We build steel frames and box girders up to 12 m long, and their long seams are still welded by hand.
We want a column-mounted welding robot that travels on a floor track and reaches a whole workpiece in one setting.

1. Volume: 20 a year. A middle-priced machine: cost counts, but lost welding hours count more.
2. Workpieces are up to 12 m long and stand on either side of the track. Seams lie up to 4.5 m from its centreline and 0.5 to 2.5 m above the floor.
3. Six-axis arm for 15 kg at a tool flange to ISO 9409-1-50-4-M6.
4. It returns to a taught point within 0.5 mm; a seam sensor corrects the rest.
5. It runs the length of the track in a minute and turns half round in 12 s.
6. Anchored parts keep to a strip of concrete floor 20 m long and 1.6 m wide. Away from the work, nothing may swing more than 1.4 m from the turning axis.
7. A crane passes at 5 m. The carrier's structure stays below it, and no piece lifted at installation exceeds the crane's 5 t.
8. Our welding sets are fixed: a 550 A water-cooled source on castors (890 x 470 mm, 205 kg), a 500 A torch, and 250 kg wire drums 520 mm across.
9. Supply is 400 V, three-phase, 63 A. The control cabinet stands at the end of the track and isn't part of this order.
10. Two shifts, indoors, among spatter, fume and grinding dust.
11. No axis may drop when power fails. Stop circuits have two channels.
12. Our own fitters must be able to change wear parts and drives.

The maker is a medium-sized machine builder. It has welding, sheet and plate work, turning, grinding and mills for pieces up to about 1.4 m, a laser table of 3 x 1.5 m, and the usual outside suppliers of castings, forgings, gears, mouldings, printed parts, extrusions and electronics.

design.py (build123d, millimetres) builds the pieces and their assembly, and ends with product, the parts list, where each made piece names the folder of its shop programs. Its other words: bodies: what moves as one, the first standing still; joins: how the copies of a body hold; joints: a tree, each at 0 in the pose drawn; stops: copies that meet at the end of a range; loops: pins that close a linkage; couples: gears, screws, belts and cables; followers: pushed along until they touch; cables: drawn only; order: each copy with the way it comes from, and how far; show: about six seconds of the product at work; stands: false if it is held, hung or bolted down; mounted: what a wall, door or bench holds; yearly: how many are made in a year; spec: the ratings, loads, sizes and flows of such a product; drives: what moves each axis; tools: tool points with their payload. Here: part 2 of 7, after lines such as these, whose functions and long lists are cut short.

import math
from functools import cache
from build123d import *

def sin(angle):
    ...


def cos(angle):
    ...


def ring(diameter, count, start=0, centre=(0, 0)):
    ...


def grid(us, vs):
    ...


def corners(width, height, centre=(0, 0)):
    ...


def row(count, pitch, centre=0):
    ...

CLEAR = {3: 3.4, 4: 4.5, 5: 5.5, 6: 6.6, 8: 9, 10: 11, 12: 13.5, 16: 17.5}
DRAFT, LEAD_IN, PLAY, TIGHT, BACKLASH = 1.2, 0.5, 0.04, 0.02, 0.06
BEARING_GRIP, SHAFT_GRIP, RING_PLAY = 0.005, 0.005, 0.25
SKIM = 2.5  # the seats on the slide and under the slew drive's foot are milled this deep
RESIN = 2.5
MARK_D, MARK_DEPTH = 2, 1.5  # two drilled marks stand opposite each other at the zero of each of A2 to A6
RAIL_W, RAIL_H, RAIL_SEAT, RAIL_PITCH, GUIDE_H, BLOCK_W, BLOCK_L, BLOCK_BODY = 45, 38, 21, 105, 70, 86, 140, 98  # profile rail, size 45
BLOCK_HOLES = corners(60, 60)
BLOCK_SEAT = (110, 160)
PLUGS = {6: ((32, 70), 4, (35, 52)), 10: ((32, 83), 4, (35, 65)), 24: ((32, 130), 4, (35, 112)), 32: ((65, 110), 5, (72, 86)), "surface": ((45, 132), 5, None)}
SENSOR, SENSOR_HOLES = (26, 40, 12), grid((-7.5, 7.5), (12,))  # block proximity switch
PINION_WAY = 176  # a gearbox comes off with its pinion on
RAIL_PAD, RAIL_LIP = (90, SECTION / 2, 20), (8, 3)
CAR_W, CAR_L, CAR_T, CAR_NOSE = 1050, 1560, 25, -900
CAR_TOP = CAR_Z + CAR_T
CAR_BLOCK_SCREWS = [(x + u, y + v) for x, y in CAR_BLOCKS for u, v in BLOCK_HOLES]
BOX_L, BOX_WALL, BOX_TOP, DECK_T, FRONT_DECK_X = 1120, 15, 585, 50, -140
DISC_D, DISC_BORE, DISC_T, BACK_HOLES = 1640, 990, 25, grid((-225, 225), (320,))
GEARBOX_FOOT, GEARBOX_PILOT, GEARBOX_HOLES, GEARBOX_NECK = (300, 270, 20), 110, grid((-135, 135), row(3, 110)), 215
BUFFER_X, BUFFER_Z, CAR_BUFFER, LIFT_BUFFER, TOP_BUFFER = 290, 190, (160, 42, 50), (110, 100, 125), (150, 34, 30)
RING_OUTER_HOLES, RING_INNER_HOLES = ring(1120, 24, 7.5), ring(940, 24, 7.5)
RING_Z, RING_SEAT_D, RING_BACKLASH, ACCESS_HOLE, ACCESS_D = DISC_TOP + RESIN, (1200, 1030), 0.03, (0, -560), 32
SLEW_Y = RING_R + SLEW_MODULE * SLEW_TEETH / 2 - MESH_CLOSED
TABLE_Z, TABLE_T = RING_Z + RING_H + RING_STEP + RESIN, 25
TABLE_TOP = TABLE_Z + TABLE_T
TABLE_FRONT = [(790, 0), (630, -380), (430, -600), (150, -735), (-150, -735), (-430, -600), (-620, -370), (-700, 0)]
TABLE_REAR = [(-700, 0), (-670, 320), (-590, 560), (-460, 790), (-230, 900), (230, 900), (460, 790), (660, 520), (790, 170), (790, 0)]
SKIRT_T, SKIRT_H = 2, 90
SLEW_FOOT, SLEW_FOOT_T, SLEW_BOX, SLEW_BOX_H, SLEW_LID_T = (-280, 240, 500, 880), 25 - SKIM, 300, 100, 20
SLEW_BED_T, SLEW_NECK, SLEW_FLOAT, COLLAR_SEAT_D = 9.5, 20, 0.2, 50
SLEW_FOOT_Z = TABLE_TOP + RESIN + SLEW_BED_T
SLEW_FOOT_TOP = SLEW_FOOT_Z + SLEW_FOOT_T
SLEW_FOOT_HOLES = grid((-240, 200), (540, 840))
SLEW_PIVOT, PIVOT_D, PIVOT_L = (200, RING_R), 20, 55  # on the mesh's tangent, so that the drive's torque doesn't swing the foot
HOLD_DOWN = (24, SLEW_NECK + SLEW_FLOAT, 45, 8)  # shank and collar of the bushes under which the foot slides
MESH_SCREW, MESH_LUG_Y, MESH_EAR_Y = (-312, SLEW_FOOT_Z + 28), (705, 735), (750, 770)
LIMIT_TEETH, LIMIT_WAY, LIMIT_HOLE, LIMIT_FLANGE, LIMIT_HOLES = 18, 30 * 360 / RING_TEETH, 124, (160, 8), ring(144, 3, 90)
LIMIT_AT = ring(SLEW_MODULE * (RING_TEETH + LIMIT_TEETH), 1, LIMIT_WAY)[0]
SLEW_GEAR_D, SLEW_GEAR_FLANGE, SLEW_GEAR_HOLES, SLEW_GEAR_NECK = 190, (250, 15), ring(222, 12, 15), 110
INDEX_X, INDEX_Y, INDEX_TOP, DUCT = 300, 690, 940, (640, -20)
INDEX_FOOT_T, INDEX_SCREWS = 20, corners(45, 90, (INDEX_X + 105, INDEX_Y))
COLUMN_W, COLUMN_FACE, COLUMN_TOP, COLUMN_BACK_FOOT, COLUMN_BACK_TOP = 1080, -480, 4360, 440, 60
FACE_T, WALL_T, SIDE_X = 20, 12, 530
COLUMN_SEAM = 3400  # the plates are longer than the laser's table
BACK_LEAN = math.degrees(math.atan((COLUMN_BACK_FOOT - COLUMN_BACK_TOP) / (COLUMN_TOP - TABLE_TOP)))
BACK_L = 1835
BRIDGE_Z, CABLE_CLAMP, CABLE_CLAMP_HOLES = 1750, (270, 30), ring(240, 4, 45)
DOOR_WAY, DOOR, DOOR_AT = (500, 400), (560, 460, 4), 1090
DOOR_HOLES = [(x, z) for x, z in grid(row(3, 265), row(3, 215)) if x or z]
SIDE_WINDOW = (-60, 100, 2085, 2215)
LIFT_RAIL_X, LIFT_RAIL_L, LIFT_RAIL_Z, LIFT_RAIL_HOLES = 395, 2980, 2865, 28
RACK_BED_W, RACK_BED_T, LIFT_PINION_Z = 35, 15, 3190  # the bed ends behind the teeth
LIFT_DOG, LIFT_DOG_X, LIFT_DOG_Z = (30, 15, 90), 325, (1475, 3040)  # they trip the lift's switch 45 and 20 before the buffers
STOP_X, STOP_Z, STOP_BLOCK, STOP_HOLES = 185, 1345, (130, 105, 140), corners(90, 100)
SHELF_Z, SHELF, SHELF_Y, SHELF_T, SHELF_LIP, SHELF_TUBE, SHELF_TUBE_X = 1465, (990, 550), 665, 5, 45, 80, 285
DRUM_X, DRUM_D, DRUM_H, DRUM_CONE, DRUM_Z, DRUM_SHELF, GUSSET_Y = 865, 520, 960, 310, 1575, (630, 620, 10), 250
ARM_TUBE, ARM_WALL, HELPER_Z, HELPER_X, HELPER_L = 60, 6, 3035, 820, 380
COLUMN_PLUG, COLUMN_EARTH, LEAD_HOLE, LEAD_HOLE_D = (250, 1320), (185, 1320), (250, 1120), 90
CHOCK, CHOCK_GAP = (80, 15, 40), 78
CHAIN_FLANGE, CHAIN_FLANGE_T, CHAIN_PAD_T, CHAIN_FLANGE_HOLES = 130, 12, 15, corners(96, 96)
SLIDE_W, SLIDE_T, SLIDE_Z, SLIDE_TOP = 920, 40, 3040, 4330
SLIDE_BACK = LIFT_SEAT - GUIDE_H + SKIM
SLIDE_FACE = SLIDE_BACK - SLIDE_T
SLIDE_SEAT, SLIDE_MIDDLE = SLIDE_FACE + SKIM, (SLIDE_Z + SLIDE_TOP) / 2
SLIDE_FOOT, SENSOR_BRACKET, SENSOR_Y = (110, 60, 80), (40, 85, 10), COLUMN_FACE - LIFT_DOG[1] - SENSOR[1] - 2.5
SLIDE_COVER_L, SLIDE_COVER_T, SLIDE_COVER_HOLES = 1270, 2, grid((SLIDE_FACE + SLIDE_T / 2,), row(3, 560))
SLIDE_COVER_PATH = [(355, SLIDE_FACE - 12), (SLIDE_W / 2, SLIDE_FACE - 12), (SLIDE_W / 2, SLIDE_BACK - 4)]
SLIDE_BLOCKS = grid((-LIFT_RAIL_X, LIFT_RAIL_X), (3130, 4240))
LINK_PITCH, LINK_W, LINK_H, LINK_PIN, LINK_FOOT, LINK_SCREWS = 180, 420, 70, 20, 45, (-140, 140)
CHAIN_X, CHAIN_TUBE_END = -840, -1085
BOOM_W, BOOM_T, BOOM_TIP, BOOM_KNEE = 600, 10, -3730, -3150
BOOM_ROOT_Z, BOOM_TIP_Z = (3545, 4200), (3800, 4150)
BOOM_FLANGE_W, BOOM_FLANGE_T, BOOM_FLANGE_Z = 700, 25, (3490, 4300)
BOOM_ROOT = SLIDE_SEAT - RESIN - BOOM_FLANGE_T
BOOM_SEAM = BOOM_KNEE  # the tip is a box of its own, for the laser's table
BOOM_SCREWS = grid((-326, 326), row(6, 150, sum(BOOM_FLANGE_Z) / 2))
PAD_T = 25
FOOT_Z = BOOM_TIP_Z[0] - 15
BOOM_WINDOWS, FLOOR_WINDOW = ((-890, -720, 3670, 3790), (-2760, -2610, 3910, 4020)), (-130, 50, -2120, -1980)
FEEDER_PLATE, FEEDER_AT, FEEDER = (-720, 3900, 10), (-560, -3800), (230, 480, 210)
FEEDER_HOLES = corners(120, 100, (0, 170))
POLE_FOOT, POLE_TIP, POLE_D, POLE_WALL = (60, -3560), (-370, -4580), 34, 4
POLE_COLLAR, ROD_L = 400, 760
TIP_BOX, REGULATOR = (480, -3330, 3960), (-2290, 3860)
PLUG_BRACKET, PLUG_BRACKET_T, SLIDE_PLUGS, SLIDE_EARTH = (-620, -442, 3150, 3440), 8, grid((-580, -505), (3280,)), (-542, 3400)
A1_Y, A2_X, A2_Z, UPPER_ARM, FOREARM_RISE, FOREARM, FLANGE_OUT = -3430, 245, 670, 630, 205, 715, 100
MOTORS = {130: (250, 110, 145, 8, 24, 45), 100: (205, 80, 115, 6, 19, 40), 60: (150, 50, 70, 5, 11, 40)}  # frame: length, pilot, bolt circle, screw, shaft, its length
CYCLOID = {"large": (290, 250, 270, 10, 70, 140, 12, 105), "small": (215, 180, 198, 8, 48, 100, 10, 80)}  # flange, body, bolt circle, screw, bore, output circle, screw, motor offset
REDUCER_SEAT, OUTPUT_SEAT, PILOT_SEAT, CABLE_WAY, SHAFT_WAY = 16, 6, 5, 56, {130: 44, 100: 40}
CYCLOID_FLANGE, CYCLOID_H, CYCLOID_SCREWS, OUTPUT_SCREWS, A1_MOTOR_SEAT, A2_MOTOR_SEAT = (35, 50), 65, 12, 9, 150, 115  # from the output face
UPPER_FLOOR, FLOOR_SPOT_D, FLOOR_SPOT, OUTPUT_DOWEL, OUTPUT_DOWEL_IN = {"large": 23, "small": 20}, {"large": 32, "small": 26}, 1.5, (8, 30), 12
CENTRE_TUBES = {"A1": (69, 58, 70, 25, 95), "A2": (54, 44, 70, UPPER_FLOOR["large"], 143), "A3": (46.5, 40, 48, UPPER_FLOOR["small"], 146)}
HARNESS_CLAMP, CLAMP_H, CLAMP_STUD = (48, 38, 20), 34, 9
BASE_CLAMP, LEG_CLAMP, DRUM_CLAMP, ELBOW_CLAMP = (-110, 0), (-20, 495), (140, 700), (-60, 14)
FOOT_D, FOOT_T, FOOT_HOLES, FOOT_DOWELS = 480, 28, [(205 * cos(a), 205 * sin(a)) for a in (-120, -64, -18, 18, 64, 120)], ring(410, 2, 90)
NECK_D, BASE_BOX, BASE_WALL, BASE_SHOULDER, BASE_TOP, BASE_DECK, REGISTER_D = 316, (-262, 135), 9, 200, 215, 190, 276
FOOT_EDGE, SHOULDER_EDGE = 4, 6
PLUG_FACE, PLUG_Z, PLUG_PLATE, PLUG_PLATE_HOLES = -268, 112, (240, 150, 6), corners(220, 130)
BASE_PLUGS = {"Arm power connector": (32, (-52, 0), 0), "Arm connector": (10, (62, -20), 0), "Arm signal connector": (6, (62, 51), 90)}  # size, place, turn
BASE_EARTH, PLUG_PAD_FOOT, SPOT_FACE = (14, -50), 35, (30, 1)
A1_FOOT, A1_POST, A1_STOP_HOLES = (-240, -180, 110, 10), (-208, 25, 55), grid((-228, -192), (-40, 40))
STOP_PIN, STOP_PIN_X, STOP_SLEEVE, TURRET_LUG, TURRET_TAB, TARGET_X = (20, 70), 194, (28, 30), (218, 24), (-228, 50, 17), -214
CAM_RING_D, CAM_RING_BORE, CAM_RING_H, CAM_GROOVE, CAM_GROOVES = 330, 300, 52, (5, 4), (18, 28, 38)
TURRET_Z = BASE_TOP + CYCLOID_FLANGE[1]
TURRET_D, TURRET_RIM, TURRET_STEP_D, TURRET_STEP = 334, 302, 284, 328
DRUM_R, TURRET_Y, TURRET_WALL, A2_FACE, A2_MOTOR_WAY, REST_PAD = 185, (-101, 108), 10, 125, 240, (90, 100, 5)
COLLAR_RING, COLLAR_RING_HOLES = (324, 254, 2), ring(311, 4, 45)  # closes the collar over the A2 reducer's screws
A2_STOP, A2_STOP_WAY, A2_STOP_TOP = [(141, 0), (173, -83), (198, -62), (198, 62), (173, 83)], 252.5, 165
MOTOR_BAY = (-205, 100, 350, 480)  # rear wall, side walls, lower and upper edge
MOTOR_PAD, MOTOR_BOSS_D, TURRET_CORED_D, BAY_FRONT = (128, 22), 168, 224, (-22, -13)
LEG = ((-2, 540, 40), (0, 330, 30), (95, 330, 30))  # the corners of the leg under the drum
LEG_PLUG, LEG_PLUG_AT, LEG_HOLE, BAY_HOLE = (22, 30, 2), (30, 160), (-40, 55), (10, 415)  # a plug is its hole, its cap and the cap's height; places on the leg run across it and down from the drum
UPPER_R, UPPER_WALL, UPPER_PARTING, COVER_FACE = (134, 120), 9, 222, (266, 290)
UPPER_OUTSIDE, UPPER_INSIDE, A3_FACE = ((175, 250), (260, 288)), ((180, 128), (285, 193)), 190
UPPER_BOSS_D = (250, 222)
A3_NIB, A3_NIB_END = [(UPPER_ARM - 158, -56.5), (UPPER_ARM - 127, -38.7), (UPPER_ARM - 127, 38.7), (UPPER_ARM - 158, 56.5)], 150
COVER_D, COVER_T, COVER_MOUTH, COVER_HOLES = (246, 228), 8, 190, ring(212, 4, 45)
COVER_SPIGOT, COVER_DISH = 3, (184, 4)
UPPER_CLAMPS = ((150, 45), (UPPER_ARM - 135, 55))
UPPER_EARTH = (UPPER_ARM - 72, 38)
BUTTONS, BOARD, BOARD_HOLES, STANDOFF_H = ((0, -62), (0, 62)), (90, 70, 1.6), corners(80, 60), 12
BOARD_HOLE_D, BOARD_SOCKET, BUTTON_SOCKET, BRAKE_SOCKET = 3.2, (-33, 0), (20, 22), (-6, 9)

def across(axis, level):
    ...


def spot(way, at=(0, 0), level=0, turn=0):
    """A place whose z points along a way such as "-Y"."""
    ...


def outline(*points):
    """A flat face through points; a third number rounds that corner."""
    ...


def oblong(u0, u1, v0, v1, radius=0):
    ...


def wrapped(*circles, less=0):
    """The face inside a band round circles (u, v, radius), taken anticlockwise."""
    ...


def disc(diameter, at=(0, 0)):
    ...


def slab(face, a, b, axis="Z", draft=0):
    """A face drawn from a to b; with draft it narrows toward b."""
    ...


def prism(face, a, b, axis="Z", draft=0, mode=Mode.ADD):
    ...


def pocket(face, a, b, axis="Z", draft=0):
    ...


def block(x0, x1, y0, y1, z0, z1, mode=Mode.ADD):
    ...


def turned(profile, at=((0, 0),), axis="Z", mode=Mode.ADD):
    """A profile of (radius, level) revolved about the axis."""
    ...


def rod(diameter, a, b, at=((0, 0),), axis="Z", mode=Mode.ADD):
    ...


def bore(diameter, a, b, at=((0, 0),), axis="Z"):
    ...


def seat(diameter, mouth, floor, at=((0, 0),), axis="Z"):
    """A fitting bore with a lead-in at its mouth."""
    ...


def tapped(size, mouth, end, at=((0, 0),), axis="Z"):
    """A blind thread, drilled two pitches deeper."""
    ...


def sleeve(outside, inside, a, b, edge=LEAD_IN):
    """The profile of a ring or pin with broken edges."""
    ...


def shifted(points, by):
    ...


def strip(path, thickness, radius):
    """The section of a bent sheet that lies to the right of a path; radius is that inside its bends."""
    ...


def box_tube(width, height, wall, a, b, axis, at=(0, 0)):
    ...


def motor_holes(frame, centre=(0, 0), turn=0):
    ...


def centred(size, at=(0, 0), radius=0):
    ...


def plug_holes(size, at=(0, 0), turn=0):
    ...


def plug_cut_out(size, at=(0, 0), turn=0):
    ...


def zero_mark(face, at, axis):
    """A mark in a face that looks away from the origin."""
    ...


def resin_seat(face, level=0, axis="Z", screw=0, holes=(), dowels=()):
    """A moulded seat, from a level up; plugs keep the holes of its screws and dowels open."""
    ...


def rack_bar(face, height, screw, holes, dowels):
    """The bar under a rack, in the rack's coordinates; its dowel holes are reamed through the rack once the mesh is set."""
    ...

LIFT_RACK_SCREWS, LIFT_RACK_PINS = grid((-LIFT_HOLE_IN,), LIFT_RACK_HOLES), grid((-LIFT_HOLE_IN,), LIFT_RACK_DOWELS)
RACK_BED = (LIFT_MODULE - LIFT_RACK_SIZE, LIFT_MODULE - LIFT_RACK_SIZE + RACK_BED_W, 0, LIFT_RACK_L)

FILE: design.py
def carriage_wall(y, opening, height, holes=()):
    with BuildPart() as part:
        prism(oblong(-CAR_W / 2, CAR_W / 2, CAR_TOP, BOX_TOP), y, y + BOX_WALL, "Y")
        pocket(oblong(-opening / 2, opening / 2, CAR_TOP - 20, CAR_TOP + height, 10), y, y + BOX_WALL, "Y")
        if holes:
            bore(6, y, y + BOX_WALL, holes, "Y")
    return part.part


def make_carriage_back():
    return carriage_wall(BOX_L / 2 - BOX_WALL, 420, 150, BACK_HOLES)


def make_carriage_portal():
    return carriage_wall(-BOX_L / 2, 960, 330)


def make_disc_half():
    # the disc is wider than the laser's table and is welded from two halves
    with BuildPart() as part:
        rod(DISC_D, 0, DISC_T)
        bore(DISC_BORE, 0, DISC_T)
        block(-DISC_D, DISC_D, -DISC_D, 0, 0, DISC_T, Mode.SUBTRACT)
        bore(16, 0, DISC_T, [p for p in RING_OUTER_HOLES if p[1] > 0])
        bore(20, 0, DISC_T, [p for p in CAR_BLOCK_SCREWS if p[1] > 0])  # the way to the guide blocks' screws
    return part.part


def make_ring_resin(outside, inside, holes):
    """The seat of one of the slewing ring's two rings, with a lip that centres it."""
    (lip, height), r = RAIL_LIP, inside / 2
    with BuildPart() as part:
        turned([(r - lip, -RESIN), (outside / 2, -RESIN), (outside / 2, 0), (r, 0), (r, height), (r - lip, height)])
        bore(CLEAR[16], -RESIN, 0, holes)
    return part.part


# ================================================================ turntable
def skirt_screws(path):
    """The middle of every second facet, looking outward."""
    facets = [(Vector(*a), Vector(*b)) for a, b in zip(path, path[1:])][::2]
    return [Location(Plane((a + b) / 2 + Vector(0, 0, TABLE_Z + TABLE_T / 2), (0, 0, 1), (b - a).cross(Vector(0, 0, 1)))) for a, b in facets]


SKIRT_PATHS = {"front": TABLE_FRONT[::-1], "rear": TABLE_REAR[::-1]}


def make_turntable():
    with BuildPart() as part:
        prism(outline(*[(*p, 4) for p in TABLE_FRONT[:-1] + TABLE_REAR[:-1]]), TABLE_Z, TABLE_TOP)
        bore(400, TABLE_Z, TABLE_TOP)  # cable way
        bore(SLEW_GEAR_D + 4, TABLE_Z, TABLE_TOP, [(0, SLEW_Y)])
        bore(16, TABLE_Z, TABLE_TOP, RING_INNER_HOLES + SLEW_FOOT_HOLES)
        bore(PIVOT_D, TABLE_Z, TABLE_TOP, [SLEW_PIVOT])
        bore(ACCESS_D, TABLE_Z, TABLE_TOP, [ACCESS_HOLE])  # is slewed over each screw of the outer ring; those of the inner are reached through the portal
        bore(LIMIT_HOLE, TABLE_Z, TABLE_TOP, [LIMIT_AT])
        bore(6, TABLE_Z, TABLE_TOP, shifted(LIMIT_HOLES, LIMIT_AT))
        bore(12, TABLE_Z, TABLE_TOP, INDEX_SCREWS)
        with Locations(*[at for path in SKIRT_PATHS.values() for at in skirt_screws(path)]):
            tapped(6, 0, -14)
    return part.part


def skirt_path(name):
    """The skirt's line, stopped 5 short of each end."""
    path = [Vector(*p) for p in SKIRT_PATHS[name]]
    path[0], path[-1] = path[0] + (path[1] - path[0]).normalized() * 5, path[-1] + (path[-2] - path[-1]).normalized() * 5
    return [(p.X, p.Y) for p in path]


def skirt(name):
    with BuildPart() as part:
        prism(strip(skirt_path(name), SKIRT_T, SKIRT_T), TABLE_TOP - SKIRT_H, TABLE_TOP)
        with Locations(*skirt_screws(SKIRT_PATHS[name])):
            bore(8, -1, SKIRT_T + 1)
    return part.part


def make_front_skirt():
    return skirt("front")


def make_rear_skirt():
    return skirt("rear")


def slew_plan():
    return (oblong(*SLEW_FOOT, 30) - disc(SLEW_GEAR_D + 4, (0, SLEW_Y))).face()


def make_slew_resin():
    return resin_seat((slew_plan() - disc(PIVOT_D, SLEW_PIVOT)).face(), TABLE_TOP, "Z", 16, SLEW_FOOT_HOLES)


def make_slew_bed():
    with BuildPart() as part:
        prism(slew_plan(), 0, SLEW_BED_T)
        bore(CLEAR[16], 0, SLEW_BED_T, SLEW_FOOT_HOLES)
        bore(PIVOT_D + 1, 0, SLEW_BED_T, [SLEW_PIVOT])
    return part.part


def make_slew_foot():
    with BuildPart() as part:
        prism(slew_plan(), SLEW_FOOT_Z, SLEW_FOOT_TOP)
        bore(HOLD_DOWN[0] + 4, SLEW_FOOT_Z, SLEW_FOOT_TOP, SLEW_FOOT_HOLES)
        bore(COLLAR_SEAT_D, SLEW_FOOT_Z + SLEW_NECK, SLEW_FOOT_TOP, SLEW_FOOT_HOLES)
        bore(PIVOT_D, SLEW_FOOT_Z, SLEW_FOOT_TOP, [SLEW_PIVOT])
    return part.part


def hold_down_profile():
    shank, length, collar, t = HOLD_DOWN
    edge = sleeve(collar, CLEAR[16], 0, length + t)
    return [(shank / 2 - LEAD_IN, 0), (shank / 2, LEAD_IN), (shank / 2, length), (collar / 2, length)] + edge[2:]


def make_hold_down_bush():
    with BuildPart() as part:
        turned(hold_down_profile())
    return part.part


def make_slew_box():
    with BuildPart() as part:
        box_tube(SLEW_BOX, SLEW_BOX, 10, 0, SLEW_BOX_H, "Z")
    return part.part


def make_slew_lid():
    with BuildPart() as part:
        prism(oblong(-SLEW_BOX / 2, SLEW_BOX / 2, -SLEW_BOX / 2, SLEW_BOX / 2, 20), -SLEW_LID_T, 0)
        bore(SLEW_GEAR_D + 1, -SLEW_LID_T, 0)
        bore(10, -SLEW_LID_T, 0, SLEW_GEAR_HOLES)
    return part.part


def make_mesh_lug():
    """Its screw draws the springs against the ear of the slew drive's foot, and so the pinion into mesh."""
    with BuildPart() as part:
        prism(oblong(MESH_SCREW[0] - 33, MESH_SCREW[0] + 27, TABLE_TOP, MESH_SCREW[1] + 22), *MESH_LUG_Y, "Y")
        bore(12, *MESH_LUG_Y, [MESH_SCREW], "Y")
    return part.part


def make_mesh_ear():
    edge, foot = SLEW_FOOT[0], SLEW_FOOT_TOP
    with BuildPart() as part:
        prism(outline((edge - 60, SLEW_FOOT_Z + 4), (edge, SLEW_FOOT_Z + 4), (edge, foot), (edge + 30, foot), (edge + 30, foot + 30), (edge - 60, foot + 30)), *MESH_EAR_Y, "Y")
        bore(14, *MESH_EAR_Y, [MESH_SCREW], "Y")
    return part.part


def make_index_foot():
    with BuildPart() as part:
        block(INDEX_X, INDEX_X + 150, INDEX_Y - 70, INDEX_Y + 70, TABLE_TOP, TABLE_TOP + INDEX_FOOT_T)
        bore(CLEAR[12], TABLE_TOP, TABLE_TOP + INDEX_FOOT_T, INDEX_SCREWS)
    return part.part


def make_index_post():
    with BuildPart() as part:
        prism(oblong(INDEX_Y - 70, INDEX_Y + 70, TABLE_TOP + INDEX_FOOT_T, INDEX_TOP - 20), INDEX_X, INDEX_X + 20, "X")
    return part.part


def make_index_gusset():
    with BuildPart() as part:
        prism(outline((0, 0), (130, 0), (130, 15), (15, 190), (0, 190)), -7.5, 7.5, "Y")
    return part.part


def make_index_eye():
    with BuildPart() as part:
        prism(outline((INDEX_X + 20, INDEX_Y - 70), (INDEX_X + 20, INDEX_Y + 70), (INDEX_X - 140, INDEX_Y + 70, 60), (INDEX_X - 140, INDEX_Y - 70, 60)), INDEX_TOP - 20, INDEX_TOP)
        bore(50, INDEX_TOP - 20, INDEX_TOP, [(INDEX_X - 70, INDEX_Y)])
    return part.part


def make_cable_duct():
    with BuildPart() as part:
        box_tube(120, 120, 5, 0, 150, "Z")
    return part.part


# ================================================================ column
def back_y(z, inside=0):
    """The column's back, or a face that lies inside it, at a height."""
    return COLUMN_BACK_FOOT - (z - TABLE_TOP) * math.tan(math.radians(BACK_LEAN)) - inside / cos(BACK_LEAN)


LIFT_RAIL_SCREWS = grid((-LIFT_RAIL_X, LIFT_RAIL_X), row(LIFT_RAIL_HOLES, RAIL_PITCH, LIFT_RAIL_Z))
STOP_SCREWS = [p for x in (-STOP_X, STOP_X) for p in shifted(STOP_HOLES, (x, STOP_Z))]


def make_column_face():
    with BuildPart() as part:
        prism(oblong(-COLUMN_W / 2, COLUMN_W / 2, TABLE_TOP, COLUMN_SEAM), COLUMN_FACE, COLUMN_FACE + FACE_T, "Y")
        pocket(oblong(-97, 97, TABLE_TOP - 20, TABLE_TOP + 70, 10), COLUMN_FACE, COLUMN_FACE + FACE_T, "Y")
        bore(12, COLUMN_FACE, COLUMN_FACE + FACE_T, [p for p in LIFT_RAIL_SCREWS if p[1] < COLUMN_SEAM] + STOP_SCREWS, "Y")
    return part.part


def make_upper_column_face():
    with BuildPart() as part:
        prism(oblong(-COLUMN_W / 2, COLUMN_W / 2, COLUMN_SEAM, COLUMN_TOP), COLUMN_FACE, COLUMN_FACE + FACE_T, "Y")
        bore(12, COLUMN_FACE, COLUMN_FACE + FACE_T, [p for p in LIFT_RAIL_SCREWS if p[1] > COLUMN_SEAM], "Y")
    return part.part


def column_side(low, high):
    return outline((COLUMN_FACE + FACE_T, low), (back_y(low, WALL_T), low), (back_y(high, WALL_T), high), (COLUMN_FACE + FACE_T, high))


def make_column_side():
    with BuildPart() as part:
        prism(column_side(TABLE_TOP, COLUMN_SEAM), -WALL_T / 2, WALL_T / 2, "X")
        pocket(oblong(*SIDE_WINDOW, 10), -WALL_T, WALL_T, "X")
        bore(LEAD_HOLE_D, -WALL_T, WALL_T, [LEAD_HOLE], "X")
        pocket(plug_cut_out(24, COLUMN_PLUG), -WALL_T, WALL_T, "X")
        bore(4, -WALL_T, WALL_T, plug_holes(24, COLUMN_PLUG), "X")
        bore(6, -WALL_T, WALL_T, [COLUMN_EARTH], "X")
    return part.part


def make_upper_column_side():
    with BuildPart() as part:
        prism(column_side(COLUMN_SEAM, COLUMN_TOP - WALL_T), -WALL_T / 2, WALL_T / 2, "X")
    return part.part


def make_column_back():
    with BuildPart() as part:
        prism(oblong(-COLUMN_W / 2, COLUMN_W / 2, 0, BACK_L), 0, WALL_T, "Y")
    return part.part


def make_lower_column_back():
    with BuildPart() as part:
        prism(oblong(-COLUMN_W / 2, COLUMN_W / 2, 0, BACK_L), 0, WALL_T, "Y")
        pocket(centred(DOOR_WAY, (0, DOOR_AT), 60), 0, WALL_T, "Y")
        bore(6, 0, WALL_T, shifted(DOOR_HOLES, (0, DOOR_AT)), "Y")
    return part.part


def make_column_door():
    with BuildPart() as part:
        prism(centred(DOOR, radius=15), 0, DOOR[2])
        bore(CLEAR[6], 0, DOOR[2], DOOR_HOLES)
    return part.part


def make_column_cap():
    with BuildPart() as part:
        block(-SIDE_X, SIDE_X, COLUMN_FACE + FACE_T, back_y(COLUMN_TOP, WALL_T), COLUMN_TOP - WALL_T, COLUMN_TOP)
    return part.part


def make_diaphragm():
    with BuildPart() as part:
        block(WALL_T - SIDE_X, SIDE_X - WALL_T, 0, 520, 0, 10)
        pocket(oblong(-400, 400, 130, 600, 60), 0, 10)
    return part.part


def make_cable_bridge():
    """Carries the clamp above which the cables no longer twist."""
    with BuildPart() as part:
        block(WALL_T - SIDE_X, SIDE_X - WALL_T, -140, 140, BRIDGE_Z, BRIDGE_Z + 10)
        bore(200, BRIDGE_Z, BRIDGE_Z + 10)
        bore(8, BRIDGE_Z, BRIDGE_Z + 10, CABLE_CLAMP_HOLES)
    return part.part


def make_chock():
    """Keeps the power source's castors and the wire drum from moving on their shelves."""
    l, t, h = CHOCK
    with BuildPart() as part:
        block(-l / 2, l / 2, -t / 2, t / 2, 0, h)
    return part.part


def make_rack_bed():
    return rack_bar(oblong(*RACK_BED), RACK_BED_T, 12, LIFT_RACK_SCREWS, LIFT_RACK_PINS)


def make_lift_rack_resin():
    return resin_seat(oblong(*RACK_BED), -RESIN, "Z", 12, LIFT_RACK_SCREWS, LIFT_RACK_PINS)


def make_lift_dog():
    w, t, l = LIFT_DOG
    with BuildPart() as part:
        block(-w / 2, w / 2, -t, 0, 0, l)
    return part.part


def make_top_stop():
    with BuildPart() as part:
        prism(oblong(-80, 80, SLIDE_FACE, COLUMN_FACE + 110, 10), COLUMN_TOP, COLUMN_TOP + 20)
        bore(12, COLUMN_TOP, COLUMN_TOP + 20, [(0, SLIDE_FACE + SLIDE_T / 2)])
    return part.part


def make_lift_stop():
    w, d, h = STOP_BLOCK
    with BuildPart() as part:
        block(-w / 2, w / 2, -d, 0, -h / 2, h / 2)
        bore(CLEAR[12], -d, 0, STOP_HOLES, "Y")
        tapped(12, h / 2, h / 2 - 25, [(0, -55)])
    return part.part


SHELF_EDGE = SHELF_Y + SHELF[1] / 2


def make_shelf_tube():
    """Its inner end is mitred to the column's back."""
    low, high = SHELF_Z - SHELF_TUBE, SHELF_Z
    with BuildPart() as part:
        box_tube(SHELF_TUBE, SHELF_TUBE, 5, 300, SHELF_EDGE, "Y", (0, (low + high) / 2))
        pocket(outline((0, low - 10), (back_y(low - 10), low - 10), (back_y(high + 10), high + 10), (0, high + 10)), -SHELF_TUBE, SHELF_TUBE, "X")
    return part.part


SHELF_PATH = [(SHELF[1] / 2, SHELF_LIP), (SHELF[1] / 2, 0), (-SHELF[1] / 2, 0), (-SHELF[1] / 2, SHELF_LIP)]


def make_source_shelf():
    with BuildPart() as part:
        prism(strip(SHELF_PATH, SHELF_T, 1.6 * SHELF_T), -SHELF[0] / 2, SHELF[0] / 2, "X")
    return part.part


def make_drum_shelf():
    l, w, t = DRUM_SHELF
    with BuildPart() as part:
        prism(outline((SIDE_X, -w / 2), (SIDE_X + l, -w / 2, 40), (SIDE_X + l, w / 2, 40), (SIDE_X, w / 2)), DRUM_Z - t, DRUM_Z)
    return part.part


def make_drum_gusset():
    with BuildPart() as part:
        prism(outline((0, 0), (DRUM_SHELF[0] - 20, 0), (DRUM_SHELF[0] - 20, -25), (0, -290)), -5, 5, "Y")
    return part.part


def make_helper_arm():
    with BuildPart() as part:
        box_tube(ARM_TUBE, ARM_TUBE, ARM_WALL, SIDE_X, SIDE_X + HELPER_L, "X")
        bore(6, 0, ARM_TUBE / 2, grid(row(2, 140, HELPER_X), (0,)))
    return part.part


def chain_tube(start):
    with BuildPart() as part:
        box_tube(ARM_TUBE, ARM_TUBE, ARM_WALL, CHAIN_TUBE_END, start, "X")
        bore(6, -ARM_TUBE / 2, 0, grid([CHAIN_X + s for s in LINK_SCREWS], (0,)), "Y")
    return part.part


def make_column_chain_arm():
    return chain_tube(-SIDE_X - CHAIN_PAD_T - CHAIN_FLANGE_T)


def chain_plate(thickness, hole):
    with BuildPart() as part:
        prism(centred((CHAIN_FLANGE, CHAIN_FLANGE), radius=8), 0, thickness)
        bore(hole, 0, thickness, CHAIN_FLANGE_HOLES)
    return part.part


def make_chain_arm_pad():
    return chain_plate(CHAIN_PAD_T, 10)


def make_chain_arm_flange():
    return chain_plate(CHAIN_FLANGE_T, CLEAR[10])


def make_slide_chain_arm():
    return chain_tube(18 - SLIDE_W / 2)


def chain_cheek(low, high):
    with BuildPart() as part:
        prism(oblong(-ARM_TUBE / 2, 55, low, high, 5), CHAIN_TUBE_END - 8, CHAIN_TUBE_END, "X")
    return part.part


def make_column_chain_cheek():
    return chain_cheek(-100, 190)


def make_slide_chain_cheek():
    return chain_cheek(-150, 470)


def make_conduit_rod():
    with BuildPart() as part:
        rod(20, 0, ROD_L, axis="X")
    return part.part


# ================================================================ slide and boom
SLIDE_BLOCK_SCREWS = [p for at in SLIDE_BLOCKS for p in shifted(BLOCK_HOLES, at)]
SLIDE_BLOCK_SEATS = [centred(BLOCK_SEAT, at, 11) for at in SLIDE_BLOCKS]
SLIDE_FRONT_SEATS = [oblong(-BOOM_FLANGE_W / 2 - 2, BOOM_FLANGE_W / 2 + 2, BOOM_FLANGE_Z[0] - 2, SLIDE_TOP + 15, 11), oblong(-GEARBOX_FOOT[0] / 2 - 2, GEARBOX_FOOT[0] / 2 + 2, SLIDE_Z - 15, LIFT_PINION_Z + GEARBOX_FOOT[1] / 2 + 2, 11)]


def make_slide_plate():
    with BuildPart() as part:
        prism(oblong(-SLIDE_W / 2, SLIDE_W / 2, SLIDE_Z, SLIDE_TOP, 10), SLIDE_FACE, SLIDE_BACK, "Y")
        pocket(oblong(-95, 95, SLIDE_TOP - TOP_BUFFER[2], SLIDE_TOP + 20, 10), SLIDE_FACE, SLIDE_BACK, "Y")  # the top buffer lands here
        for face in SLIDE_BLOCK_SEATS:
            pocket(face, SLIDE_BACK, SLIDE_BACK - SKIM, "Y")
        for face in SLIDE_FRONT_SEATS:
            pocket(face, SLIDE_FACE, SLIDE_SEAT, "Y")
        bore(CLEAR[10], SLIDE_FACE, SLIDE_BACK, SLIDE_BLOCK_SCREWS, "Y")
        bore(PINION_WAY, SLIDE_FACE, SLIDE_BACK, [(0, LIFT_PINION_Z)], "Y")
        bore(12, SLIDE_FACE, SLIDE_BACK, shifted(GEARBOX_HOLES, (0, LIFT_PINION_Z)), "Y")
        bore(16, SLIDE_FACE, SLIDE_BACK, BOOM_SCREWS, "Y")
        for way in (-1, 1):
            tapped(6, way * SLIDE_W / 2, way * (SLIDE_W / 2 - 14), shifted(SLIDE_COVER_HOLES, (0, SLIDE_MIDDLE)), "X")
    return part.part


def make_slide_foot():
    """With the slide's edge, it covers the whole of a lift buffer."""
    w, t, h = SLIDE_FOOT
    with BuildPart() as part:
        block(-w / 2, w / 2, 0, t, 0, h)
    return part.part


def make_slide_cover():
    with BuildPart() as part:
        prism(strip(SLIDE_COVER_PATH, SLIDE_COVER_T, SLIDE_COVER_T), -SLIDE_COVER_L / 2, SLIDE_COVER_L / 2)
        bore(7, SLIDE_W / 2, SLIDE_W / 2 + SLIDE_COVER_T, SLIDE_COVER_HOLES, "X")
    return part.part


def make_plug_bracket():
    with BuildPart() as part:
        prism(oblong(*PLUG_BRACKET, 10), SLIDE_BACK, SLIDE_BACK + PLUG_BRACKET_T, "Y")
        bore(5, SLIDE_BACK, SLIDE_BACK + PLUG_BRACKET_T, [p for at in SLIDE_PLUGS for p in plug_holes("surface", at)], "Y")
        bore(6, SLIDE_BACK, SLIDE_BACK + PLUG_BRACKET_T, [SLIDE_EARTH], "Y")
    return part.part


def make_switch_bracket():
    w, l, t = SENSOR_BRACKET
    with BuildPart() as part:
        block(-w / 2, w / 2, SLIDE_FACE, SLIDE_FACE + l, -t, 0)
        bore(3, -t, 0, shifted(SENSOR_HOLES, (0, SENSOR_Y)))
    return part.part


def boom_top(y):
    return BOOM_ROOT_Z[1] + (BOOM_TIP_Z[1] - BOOM_ROOT_Z[1]) * (y - BOOM_ROOT) / (BOOM_TIP - BOOM_ROOT)


def boom_low(y):
    return min(BOOM_TIP_Z[0], BOOM_ROOT_Z[0] + (BOOM_TIP_Z[0] - BOOM_ROOT_Z[0]) * (y - BOOM_ROOT) / (BOOM_KNEE - BOOM_ROOT))

BOOM_RISE = math.degrees(math.atan((BOOM_TIP_Z[0] - BOOM_ROOT_Z[0]) / (BOOM_ROOT - BOOM_KNEE)))
BOOM_FALL = math.degrees(math.atan((BOOM_ROOT_Z[1] - BOOM_TIP_Z[1]) / (BOOM_ROOT - BOOM_TIP)))
BOOM_IN, BOOM_END = BOOM_W / 2 - BOOM_T, BOOM_TIP + BOOM_T
REGULATOR_HOLES, TIP_BOX_HOLES = grid(row(2, 180, REGULATOR[0]), (REGULATOR[1] - 36,)), corners(90, 110, (0, 0))


def boom_flange_face():
    return (oblong(-BOOM_FLANGE_W / 2, BOOM_FLANGE_W / 2, *BOOM_FLANGE_Z, 10) - oblong(-200, 200, 3650, 4100, 60)).face()


def make_boom_flange():
    with BuildPart() as part:
        prism(boom_flange_face(), BOOM_ROOT, BOOM_ROOT + BOOM_FLANGE_T, "Y")
        bore(CLEAR[16], BOOM_ROOT, SLIDE_SEAT, BOOM_SCREWS, "Y")
    return part.part


def make_boom_resin():
    return resin_seat(boom_flange_face(), SLIDE_SEAT - RESIN, "Y", 16, BOOM_SCREWS)


def boom_side(near, far):
    return outline((near, boom_low(near)), (near, boom_top(near)), (far, boom_top(far)), (far, boom_low(far)))


def make_right_boom_side():
    with BuildPart() as part:
        prism(boom_side(BOOM_ROOT, BOOM_SEAM), BOOM_IN, BOOM_W / 2, "X")
    return part.part


def make_left_boom_side():
    with BuildPart() as part:
        prism(boom_side(BOOM_ROOT, BOOM_SEAM), -BOOM_W / 2, -BOOM_IN, "X")
        for window in BOOM_WINDOWS:
            pocket(oblong(*window, 10), -BOOM_W / 2, -BOOM_IN, "X")
        bore(6, -BOOM_W / 2, -BOOM_IN, REGULATOR_HOLES, "X")
    return part.part


def make_boom_tip_side():
    with BuildPart() as part:
        prism(boom_side(BOOM_SEAM, BOOM_END), -BOOM_T / 2, BOOM_T / 2, "X")
    return part.part


def boom_lid(length):
    with BuildPart() as part:
        block(-BOOM_IN, BOOM_IN, -length, 0, -BOOM_T, 0)
    return part.part


def make_boom_top():
    return boom_lid(BOOM_ROOT - BOOM_SEAM)


def make_boom_tip_top():
    return boom_lid(BOOM_SEAM - BOOM_END - 1)


def make_boom_bottom():
    with BuildPart() as part:
        block(-BOOM_IN, BOOM_IN, (BOOM_KNEE - BOOM_ROOT) / cos(BOOM_RISE), -1, 0, BOOM_T)
        pocket(oblong(*FLOOR_WINDOW, 10), 0, BOOM_T)  # the arm's cables leave here
    return part.part


def make_boom_rib():
    with BuildPart() as part:
        prism(oblong(-BOOM_IN, BOOM_IN, -150, 150), -BOOM_T / 2, BOOM_T / 2, "Y")
        pocket(oblong(-220, 220, -90, 90, 40), -BOOM_T, BOOM_T, "Y")
    return part.part


def under_boom(points):
    return [(-y, A1_Y - x) for x, y in points]


def make_arm_pad():
    """Its holes lie as on the arm's foot, turned over."""
    low, high = FOOT_Z + RESIN, FOOT_Z + RESIN + PAD_T
    with BuildPart() as part:
        block(-BOOM_IN, BOOM_IN, BOOM_END, BOOM_KNEE - 0.5, low, high)
        bore(16, low, high, under_boom(FOOT_HOLES))
        bore(12, low, high, under_boom(FOOT_DOWELS))
    return part.part


def make_arm_resin():
    return resin_seat(base_foot(), -RESIN, "Z", 16, FOOT_HOLES, FOOT_DOWELS)


def make_boom_cap():
    with BuildPart() as part:
        prism(oblong(-BOOM_W / 2, BOOM_W / 2, BOOM_TIP_Z[0], BOOM_TIP_Z[1]), BOOM_TIP, BOOM_END, "Y")
    return part.part


def make_feeder_plate():
    x, z, t = FEEDER_PLATE
    with BuildPart() as part:
        prism(outline((-BOOM_W / 2, -3400), (x, -3560, 20), (x, -3720, 20), (-BOOM_W / 2, -3720)), z - t, z)
        bore(CLEAR[8], z - t, z, shifted(FEEDER_HOLES, FEEDER_AT))
    return part.part


def make_feeder_gusset():
    with BuildPart() as part:
        prism(outline((0, 0), (-390, 0), (-390, -15), (0, -85)), -5, 5, "Y")
    return part.part


def make_tip_shelf():
    with BuildPart() as part:
        prism(outline((BOOM_W / 2, -70), (340, -70), (340, -130), (660, -130, 10), (660, 130, 10), (340, 130), (340, 70), (BOOM_W / 2, 70)), -8, 0)
        bore(6, -8, 0, shifted(TIP_BOX_HOLES, (TIP_BOX[0], 0)))
    return part.part


def make_hose_hook():
    with BuildPart() as part:
        prism(outline((-50, 0), (50, 0), (20, -150, 8), (-10, -150, 8)), -3, 3, "X")
    return part.part


POLE_POST_H, POLE_REACH = 30, math.dist(POLE_FOOT, POLE_TIP)
POLE_ENDS = (-80, POLE_REACH + 30)


def make_pole_post():
    with BuildPart() as part:
        box_tube(ARM_TUBE, ARM_TUBE, 5, 0, POLE_POST_H, "Z")
    return part.part


def make_pole():
    with BuildPart() as part:
        rod(POLE_D, *POLE_ENDS, axis="X")
        bore(POLE_D - 2 * POLE_WALL, *POLE_ENDS, axis="X")
        bore(CLEAR[8], -POLE_D, POLE_D, [(POLE_REACH, 0)])
    return part.part


# ================================================================ arm: base and turret
def cycloid_holes(size, centre=(0, 0), turn=0):
    return ring(CYCLOID[size][2], CYCLOID_SCREWS, 15 + turn, centre)


def output_holes(size, centre=(0, 0)):
    return ring(CYCLOID[size][5], OUTPUT_SCREWS, 0, centre)


def output_dowels(size, centre=(0, 0)):
    return ring(CYCLOID[size][5] + 20, 3, 20, centre)


def output_pilot(size):
    return CYCLOID[size][4] + 20


def make_centre_tube(axis):
    """It lines a reducer's bore and the ways on both sides of it; its mouths are rounded."""
    outside, inside, hole, depth, length = CENTRE_TUBES[axis]
    r, q, collar = outside / 2, inside / 2, hole / 2 - 0.15
    with BuildPart() as part:
        turned([(q, -6, 5.5), (collar + 7, -6, 2), (collar + 7, 0), (collar, 0), (collar, depth), (r, depth + collar - r), (r, length, 0.2 * (r - q)), (q, length, 0.7 * (r - q))])
    return part.part


def base_plan(less=0):
    x, y = BASE_BOX
    return wrapped((0, 0, NECK_D / 2), (x + 25, y - 25, 25), (x + 25, 25 - y, 25), less=less)


def base_foot():
    return wrapped((0, 0, FOOT_D / 2), (-245, 120, 30), (-245, -120, 30))


def plug_window():
    w, h, _ = PLUG_PLATE
    return oblong(22 - w / 2, w / 2 - 22, PLUG_Z + 22 - h / 2, PLUG_Z + h / 2 - 6, 12)


def base_outside():
    """The base as its pattern leaves the sand, along z."""
    w, h, _ = PLUG_PLATE
    with BuildPart() as part:
        prism(base_foot(), 0, FOOT_T, draft=DRAFT)
        fillet(part.edges().group_by(Axis.Z)[-1], FOOT_EDGE)
        prism(base_plan(), FOOT_T, BASE_SHOULDER, draft=DRAFT)
        fillet(part.edges().group_by(Axis.Z)[-1], SHOULDER_EDGE)
        fillet([e for e in part.edges() if abs(e.center().Z - FOOT_T) < 0.1 and e.distance_to(across("Z", FOOT_T) * base_plan()) < 0.1], 8)
        prism(oblong(PLUG_FACE - 5.5, BASE_BOX[0] + 25, -w / 2 - 3.5, w / 2 + 3.5, 5), FOOT_T - FOOT_EDGE - 1, PLUG_Z + h / 2, draft=DRAFT)
    return part.part


def base_room():
    with BuildPart() as part:
        prism(base_plan(BASE_WALL - 0.6), 0, BASE_DECK, draft=DRAFT)
        fillet(part.edges().group_by(Axis.Z)[-1], 8)
    return part.part


def make_arm_base():
    with BuildPart() as part:
        add(base_outside())
        turned(sleeve(REGISTER_D - RING_PLAY, 0, BASE_DECK, BASE_TOP))
        block(PLUG_FACE - 10, PLUG_FACE, -BASE_BOX[1], BASE_BOX[1], PLUG_PAD_FOOT, BASE_SHOULDER, Mode.SUBTRACT)
        add(base_room(), mode=Mode.SUBTRACT)
        pocket(plug_window(), PLUG_FACE, -200, "X")
        tapped(5, PLUG_FACE, PLUG_FACE + 10, shifted(PLUG_PLATE_HOLES, (0, PLUG_Z)), "X")
        bore(CYCLOID["large"][4], BASE_DECK, BASE_TOP)
        seat(output_pilot("large"), BASE_TOP, BASE_TOP - OUTPUT_SEAT)
        bore(CLEAR[12], BASE_DECK, BASE_TOP, output_holes("large"))
        bore(CLEAR[16], 0, FOOT_T, FOOT_HOLES)
        bore(SPOT_FACE[0], FOOT_T - SPOT_FACE[1], FOOT_T, FOOT_HOLES)
        bore(12, 0, FOOT_T, FOOT_DOWELS)
        bore(8, BASE_DECK - 1, BASE_SHOULDER, A1_STOP_HOLES)
        tapped(6, BASE_DECK, BASE_DECK + CLAMP_STUD + 1, [BASE_CLAMP])
    return part.part


def make_a1_stop():
    (rear, front, width, t), (back, post, height) = A1_FOOT, A1_POST
    with BuildPart() as part:
        block(rear, front, -width / 2, width / 2, 0, t)
        block(back, front, -post / 2, post / 2, t, height)
        bore(CLEAR[8], 0, t, A1_STOP_HOLES)
        tapped(3, back, back + 10, shifted(SENSOR_HOLES, (0, height - SENSOR[1])), "X")
    return part.part


def make_plug_plate():
    w, h, t = PLUG_PLATE
    with BuildPart() as part:
        prism(oblong(-w / 2, w / 2, -h / 2, h / 2, 10), -t, 0, "X")
        bore(CLEAR[5], -t, 0, PLUG_PLATE_HOLES, "X")
        bore(6, -t, 0, [BASE_EARTH], "X")
        for size, at, turn in BASE_PLUGS.values():
            pocket(plug_cut_out(size, at, turn), -t, 0, "X")
            bore(PLUGS[size][1], -t, 0, plug_holes(size, at, turn), "X")
    return part.part


def cam_ring_profile():
    r, step = REGISTER_D / 2, BASE_TOP - BASE_SHOULDER
    return sleeve(CAM_RING_D, CAM_RING_BORE, 0, CAM_RING_H)[:6] + [(CAM_RING_BORE / 2, step), (r, step), (r, LEAD_IN), (r + LEAD_IN, 0)]


def make_cam_ring():
    """The V-ring's lip runs on it. Its grooves take the cams with which a user narrows A1's range."""
    r = CAM_RING_D / 2
    width, depth = CAM_GROOVE
    grooves = [p for z in CAM_GROOVES for p in ((r, z), (r - depth, z), (r - depth, z + width), (r, z + width))]
    with BuildPart() as part:
        edge = cam_ring_profile()
        turned(edge[:2] + grooves + edge[2:])
        for turn in (0, 120, 240):
            with Locations(Rot(0, 0, turn)):
                bore(6, REGISTER_D / 2 - 1, r, [(0, 8)], "X")
    return part.part


A1_MOTOR = (-CYCLOID["large"][7], 0)
A2_CENTRE = (A2_X, A2_Z)
A2_MOTOR = (A2_X + CYCLOID["large"][7] * cos(A2_MOTOR_WAY), A2_Z + CYCLOID["large"][7] * sin(A2_MOTOR_WAY))
A2_SEAT, A2_MOTOR_Y, A1_MOTOR_Z = A2_FACE - CYCLOID_FLANGE[1], A2_FACE - A2_MOTOR_SEAT, BASE_TOP + A1_MOTOR_SEAT
TURRET_WEB, A2_COLLAR, REST_Z = A2_SEAT - 30, (326, A2_FACE - 3), A2_Z + DRUM_R + 6
A1_CABLE_WAY, TURRET_CEILING, TURRET_EARTH = (16, 0), TURRET_STEP - 16, (A2_X + 40, A2_Z + 70)


def turret_side(less=0):
    """The drum and the leaning leg under it."""
    return wrapped((A2_X, A2_Z, DRUM_R), *LEG, less=less)


def a2_stop():
    return Pos(*A2_CENTRE) * Rot(0, 0, A2_STOP_WAY) * outline(*A2_STOP)


def on_leg(at):
    """A place on the leg's sloping back, square to its draft."""
    x, z, r = LEG[0]
    way = math.degrees(math.atan2(z - A2_Z, x - A2_X) - math.acos((DRUM_R - r) / math.dist((x, z), A2_CENTRE)))
    return Pos(A2_X, 0, A2_Z) * Rot(0, -way, 0) * Pos(DRUM_R, 0, 0) * Rot(0, 0, math.copysign(DRAFT, at[0])) * spot("+X", at)


def drafted_round(diameter, low, high):
    """An upright round whose top falls off to both sides of the parting."""
    fall = diameter * sin(DRAFT)
    return slab(disc(diameter), low, high) & slab(outline((-diameter, low), (diameter, low), (diameter, high - fall), (0, high), (-diameter, high - fall)), -diameter, diameter, "X")


def turret_lugs(low):
    """The rear tab and the front lug on the rim, from a level up."""
    (rear, tab, t), (front, lug), rim = TURRET_TAB, TURRET_LUG, TURRET_D / 2 - 20
    plan = slab(oblong(rear, front + 30, -tab, tab, 20), low, TURRET_RIM)
    return [slab(face, 0, way * half, "Y", DRAFT) & plan for face, half in ((oblong(rear, -rim, low, TURRET_Z + t), tab), (oblong(rim, front, low, TURRET_RIM - 2), lug)) for way in (-1, 1)]


@cache
def turret_outside():
    """The turret as its pattern leaves the sand, along y from the middle."""
    rear, side, low, high = MOTOR_BAY
    bay = outline((rear, low, 6), (-120, low - 12), (-120, TURRET_RIM - 10), (0, TURRET_RIM - 10), (0, high + 75), (rear, high, 6))
    with BuildPart() as part:
        for way, y in zip((-1, 1), TURRET_Y):
            prism(turret_side(), 0, y, "Y", DRAFT)
            prism(bay, 0, way * side, "Y", DRAFT)
            prism(oblong(A2_X - 50, A2_X + 50, A2_Z + 100, REST_Z + 3, 5), 0, way * 55, "Y", DRAFT)  # the forearm's rest
        prism(disc(A2_COLLAR[0], A2_CENTRE), TURRET_Y[1] - 1, A2_COLLAR[1], "Y", DRAFT)
        prism(a2_stop(), TURRET_Y[1] - 1, A2_STOP_TOP, "Y", DRAFT)
        add([drafted_round(TURRET_D, TURRET_Z, TURRET_RIM), drafted_round(TURRET_STEP_D, TURRET_Z, TURRET_STEP)])
    return part.part


def drum_room(out=0, stock=0):
    """The open side of the drum, round the bosses of the A2 reducer and motor."""
    side = turret_side(TURRET_WALL) & oblong(BAY_FRONT[1], 500, TURRET_STEP + 6, 1000)
    with BuildPart() as part:
        prism(side, 0, TURRET_Y[0] - out, "Y", DRAFT)
        prism(side, 0, TURRET_Y[1] - TURRET_WALL, "Y", DRAFT)
        pocket(disc(A2_COLLAR[0] - 4, A2_CENTRE), TURRET_Y[1], TURRET_WEB, "Y", DRAFT)
        pocket(a2_stop(), TURRET_Y[1], TURRET_WEB, "Y", DRAFT)  # backs the stop
        pocket(disc(MOTOR_BOSS_D, A2_MOTOR), TURRET_WEB + 4, A2_MOTOR_Y - stock, "Y", DRAFT)
    return part.part


def motor_pad(more=0):
    (x, _), half = A1_MOTOR, MOTOR_PAD[0] / 2 + more
    return oblong(x - half, x + half, -half, half, MOTOR_PAD[1] + more)


def bay_room(out=0, stock=0):
    """The bay of the A1 motor, with its side windows."""
    rear, side, low, high = MOTOR_BAY
    with BuildPart() as part:
        prism(oblong(rear + 12, BAY_FRONT[0], 12 - side, side - 12, 12), A1_MOTOR_Z - 3, high + 125)
        pocket(motor_pad(), A1_MOTOR_Z - 3, A1_MOTOR_Z + stock)
        prism(outline((rear + 26, low + 34, 6), (-48, low + 34, 6), (-48, high + 22, 6), (rear + 26, high - 22, 6)), -side - out, side + out, "Y")
        prism(outline((-60, high + 20), (-60, high - 8, 10), (10, high - 50, 10), (66, high - 50, 10), (66, high + 20)), rear - 5, rear + 20, "X")
    return part.part


def foot_room(out=0):
    """The hollow over the A1 reducer, and the well under its motor."""
    with BuildPart() as part:
        turned([(0, TURRET_Z - out), (TURRET_CORED_D / 2, TURRET_Z - out), (TURRET_CORED_D / 2, TURRET_CEILING, 12), (0, TURRET_CEILING)])
        turned([(0, TURRET_Z + 20), (40, TURRET_Z + 20), (38, A1_MOTOR_Z - 16, 8), (0, A1_MOTOR_Z - 16)], [(A1_MOTOR[0] + 14, 0)])
    return part.part


def make_turret():
    flange, body, _, screw, *_ = CYCLOID["large"]
    with BuildPart() as part:
        add([turret_outside(), *turret_lugs(TURRET_Z - 3)])
        pocket(oblong(-250, 250, -60, 60), TURRET_Z, TURRET_Z - 5)
        add([drum_room(), bay_room(), foot_room()], mode=Mode.SUBTRACT)
        seat(body, TURRET_Z, TURRET_Z + REDUCER_SEAT)
        tapped(screw, TURRET_Z, TURRET_Z + 22, cycloid_holes("large"))
        bore(CABLE_WAY, TURRET_Z, TURRET_STEP + 12, [A1_CABLE_WAY])
        bore(SHAFT_WAY[130], TURRET_Z, A1_MOTOR_Z, [A1_MOTOR])
        seat(MOTORS[130][1], A1_MOTOR_Z, A1_MOTOR_Z - PILOT_SEAT, [A1_MOTOR])
        tapped(8, A1_MOTOR_Z, A1_MOTOR_Z - 18, motor_holes(130, A1_MOTOR))
        bore(flange + 6, A2_SEAT, A2_FACE, [A2_CENTRE], "Y")
        bore(COLLAR_RING[0] + 4, A2_COLLAR[1], A2_STOP_TOP + 1, [A2_CENTRE], "Y")  # clears the stop from the collar ring
        seat(body, A2_SEAT, A2_SEAT - REDUCER_SEAT, [A2_CENTRE], "Y")
        tapped(screw, A2_SEAT, A2_SEAT - 22, cycloid_holes("large", A2_CENTRE), "Y")
        bore(CABLE_WAY, A2_MOTOR_Y, A2_SEAT, [A2_CENTRE], "Y")  # cable way to the upper arm
        bore(SHAFT_WAY[130], A2_MOTOR_Y, A2_SEAT, [A2_MOTOR], "Y")
        seat(MOTORS[130][1], A2_MOTOR_Y, A2_MOTOR_Y + PILOT_SEAT, [A2_MOTOR], "Y")
        tapped(8, A2_MOTOR_Y, A2_MOTOR_Y + 18, motor_holes(130, A2_MOTOR, A2_MOTOR_WAY), "Y")
        tapped(6, TURRET_WEB, TURRET_WEB + CLAMP_STUD + 1, [TURRET_EARTH, DRUM_CLAMP], "Y")
        bore(6, BAY_FRONT[0], BAY_FRONT[1] + 2, [LEG_CLAMP], "X")
        pocket(oblong(A2_X - 60, A2_X + 60, -60, 60), REST_Z, REST_Z + 5)
        bore(5, REST_Z - 30, REST_Z, grid(row(2, 60, A2_X), (0,)))
        bore(STOP_PIN[0], TURRET_Z, TURRET_RIM, [(STOP_PIN_X, 0)])
        bore(8, TURRET_Z, TURRET_RIM, [(TARGET_X, 0)])
        for diameter, at in ((LEG_PLUG[0], LEG_PLUG_AT), (6, LEG_HOLE)):
            with Locations(on_leg(at)):
                bore(diameter, -TURRET_WALL - 1, 1)
        bore(6, MOTOR_BAY[0], MOTOR_BAY[0] + 13, [BAY_HOLE], "X")
        tapped(3, A2_COLLAR[1], A2_COLLAR[1] - 8, shifted(COLLAR_RING_HOLES, A2_CENTRE), "Y")
    return part.part


def make_collar_ring():
    outside, inside, t = COLLAR_RING
    with BuildPart() as part:
        rod(outside, 0, t)
        bore(inside, 0, t)
        bore(CLEAR[3], 0, t, COLLAR_RING_HOLES)
        bore(MARK_D, 0, t, [(0, inside / 2 + 15)])
    return part.part


def make_rest_pad():
    l, w, t = REST_PAD
    with BuildPart() as part:
        prism(oblong(-l / 2, l / 2, -w / 2, w / 2, 4), 0, t)
        bore(CLEAR[5], 0, t, grid(row(2, 60), (0,)))
    return part.part


# ================================================================ arm: upper arm
UPPER_ENDS = ((0, 0), (UPPER_ARM, 0))
UPPER_FLOOR_Y = (A2_FACE + UPPER_FLOOR["large"], A3_FACE + UPPER_FLOOR["small"])


def upper_arm_body(wall=0):
    """The upper arm's cranked body, or the room inside it."""
    plan = wrapped((0, 0, UPPER_R[0]), (UPPER_ARM, 0, UPPER_R[1]), less=wall)
    (x0, y0), (x1, y1) = UPPER_OUTSIDE
    (x2, y2), (x3, y3) = UPPER_INSIDE
    floor = UPPER_FLOOR_Y if wall else (y2, y3)
    crank = [(-200, y0 - wall), (x0 + wall / 4, y0 - wall, 70 + wall), (x1 + wall / 4, y1 - wall, 130 - wall), (800, y1 - wall), (800, floor[1])]
    if wall:
        crank += [(UPPER_ARM - 110, floor[1], 20), (UPPER_ARM - 140, y3 + wall, 20)]
    crank += [(x3 - wall / 3, y3 + wall, 40), (x2 - wall / 3, y2 + wall, 20)]
    if wall:
        crank += [(150, y2 + wall, 20), (120, floor[0], 20)]
    with BuildPart() as part:
        prism(plan, UPPER_PARTING, 300, "Y", DRAFT)
        prism(plan, UPPER_PARTING, 110, "Y", DRAFT)
        prism(outline(*crank, (-200, floor[0])), -200, 200, mode=Mode.INTERSECT)
        fillet([e for e in part.edges() if abs(e.center().Y - UPPER_PARTING) > 1 and abs(e.tangent_at().Y) < 0.9 and abs(e.tangent_at().Z) < 0.999 or e.geom_type == GeomType.CIRCLE and abs(e.center().Y - UPPER_PARTING) > 1], 4 if wall else 11)
    return part.part


def upper_arm_outside(stock=0):
    with BuildPart() as part:
        add(upper_arm_body())
        prism(outline(*A3_NIB), A3_FACE + 7, A3_NIB_END, "Y", DRAFT)
        for at, diameter, face in zip(UPPER_ENDS, COVER_D, COVER_FACE):
            prism(disc(diameter + 1, at), face - 26, face + stock, "Y", DRAFT)
        for at, diameter, face in zip(UPPER_ENDS, UPPER_BOSS_D, (A2_FACE, A3_FACE)):
            prism(disc(diameter, at), face + 8, face - stock, "Y", DRAFT)
    return part.part


def upper_arm_room():
    with BuildPart() as part:
        add(upper_arm_body(UPPER_WALL))
        bore(236, COVER_FACE[1] - 20, COVER_FACE[1], UPPER_ENDS[1:], "Y")  # leaves a rim for the cover's screws
    return part.part


def make_upper_arm():
    with BuildPart() as part:
        add(upper_arm_outside())
        add(upper_arm_room(), mode=Mode.SUBTRACT)
        for at, size, face, floor, lid in zip(UPPER_ENDS, CYCLOID, (A2_FACE, A3_FACE), UPPER_FLOOR_Y, COVER_FACE):
            seat(COVER_MOUTH, lid, lid - 30, [at], "Y")
            tapped(5, lid, lid - 12, shifted(COVER_HOLES, at), "Y")
            bore(CYCLOID[size][4], face, floor, [at], "Y")
            seat(output_pilot(size), face, face + OUTPUT_SEAT, [at], "Y")
            bore(CLEAR[CYCLOID[size][6]], face, floor, output_holes(size, at), "Y")
            bore(FLOOR_SPOT_D[size], floor - FLOOR_SPOT, floor, output_holes(size, at), "Y")
            bore(OUTPUT_DOWEL[0], face, floor, output_dowels(size, at), "Y")
        for at, (_, face) in zip(UPPER_CLAMPS, UPPER_OUTSIDE):
            bore(CLEAR[6], face, face - UPPER_WALL - 1, [at], "Y")
        tapped(6, UPPER_FLOOR_Y[1], UPPER_FLOOR_Y[1] - 8, [UPPER_EARTH], "Y")
        zero_mark(1.5 - UPPER_R[0], (150, 0), "X")
        zero_mark(UPPER_ARM + UPPER_R[1], (210, 0), "X")
    return part.part


def cover_profile(diameter):
    """A dished cover with a raised rim, and a spigot in the casting's mouth."""
    r, spigot = diameter / 2, (COVER_MOUTH - 0.2) / 2
    dish, depth = COVER_DISH[0] / 2, COVER_DISH[1]
    return [(0, -COVER_SPIGOT), (spigot - LEAD_IN, -COVER_SPIGOT), (spigot, LEAD_IN - COVER_SPIGOT), (spigot, 0), (r, 0), (r, COVER_T - 2), (r - 2, COVER_T), (dish + depth, COVER_T), (dish, COVER_T - depth), (0, COVER_T - depth)]


def make_shoulder_cover():
    with BuildPart() as part:
        turned(cover_profile(COVER_D[0]))
        bore(CLEAR[5], 0, COVER_T, COVER_HOLES)
    return part.part


def make_elbow_cover():
    with BuildPart() as part:
        turned(cover_profile(COVER_D[1]))
        bore(CLEAR[5], 0, COVER_T, COVER_HOLES)
        bore(22.5, -COVER_SPIGOT, COVER_T, BUTTONS)  # 22 mm push buttons, IEC 60947-5-1
        tapped(3, -COVER_SPIGOT, 4.5 - COVER_SPIGOT, BOARD_HOLES)
    return part.part


def make_brake_board():
    with BuildPart() as part:
        prism(oblong(-BOARD[0] / 2, BOARD[0] / 2, -BOARD[1] / 2, BOARD[1] / 2), 0, BOARD[2])
        bore(BOARD_HOLE_D, 0, BOARD[2], BOARD_HOLES)
    return part.part


# ================================================================ arm: elbow
A3_MOTOR = (0, -CYCLOID["small"][7])
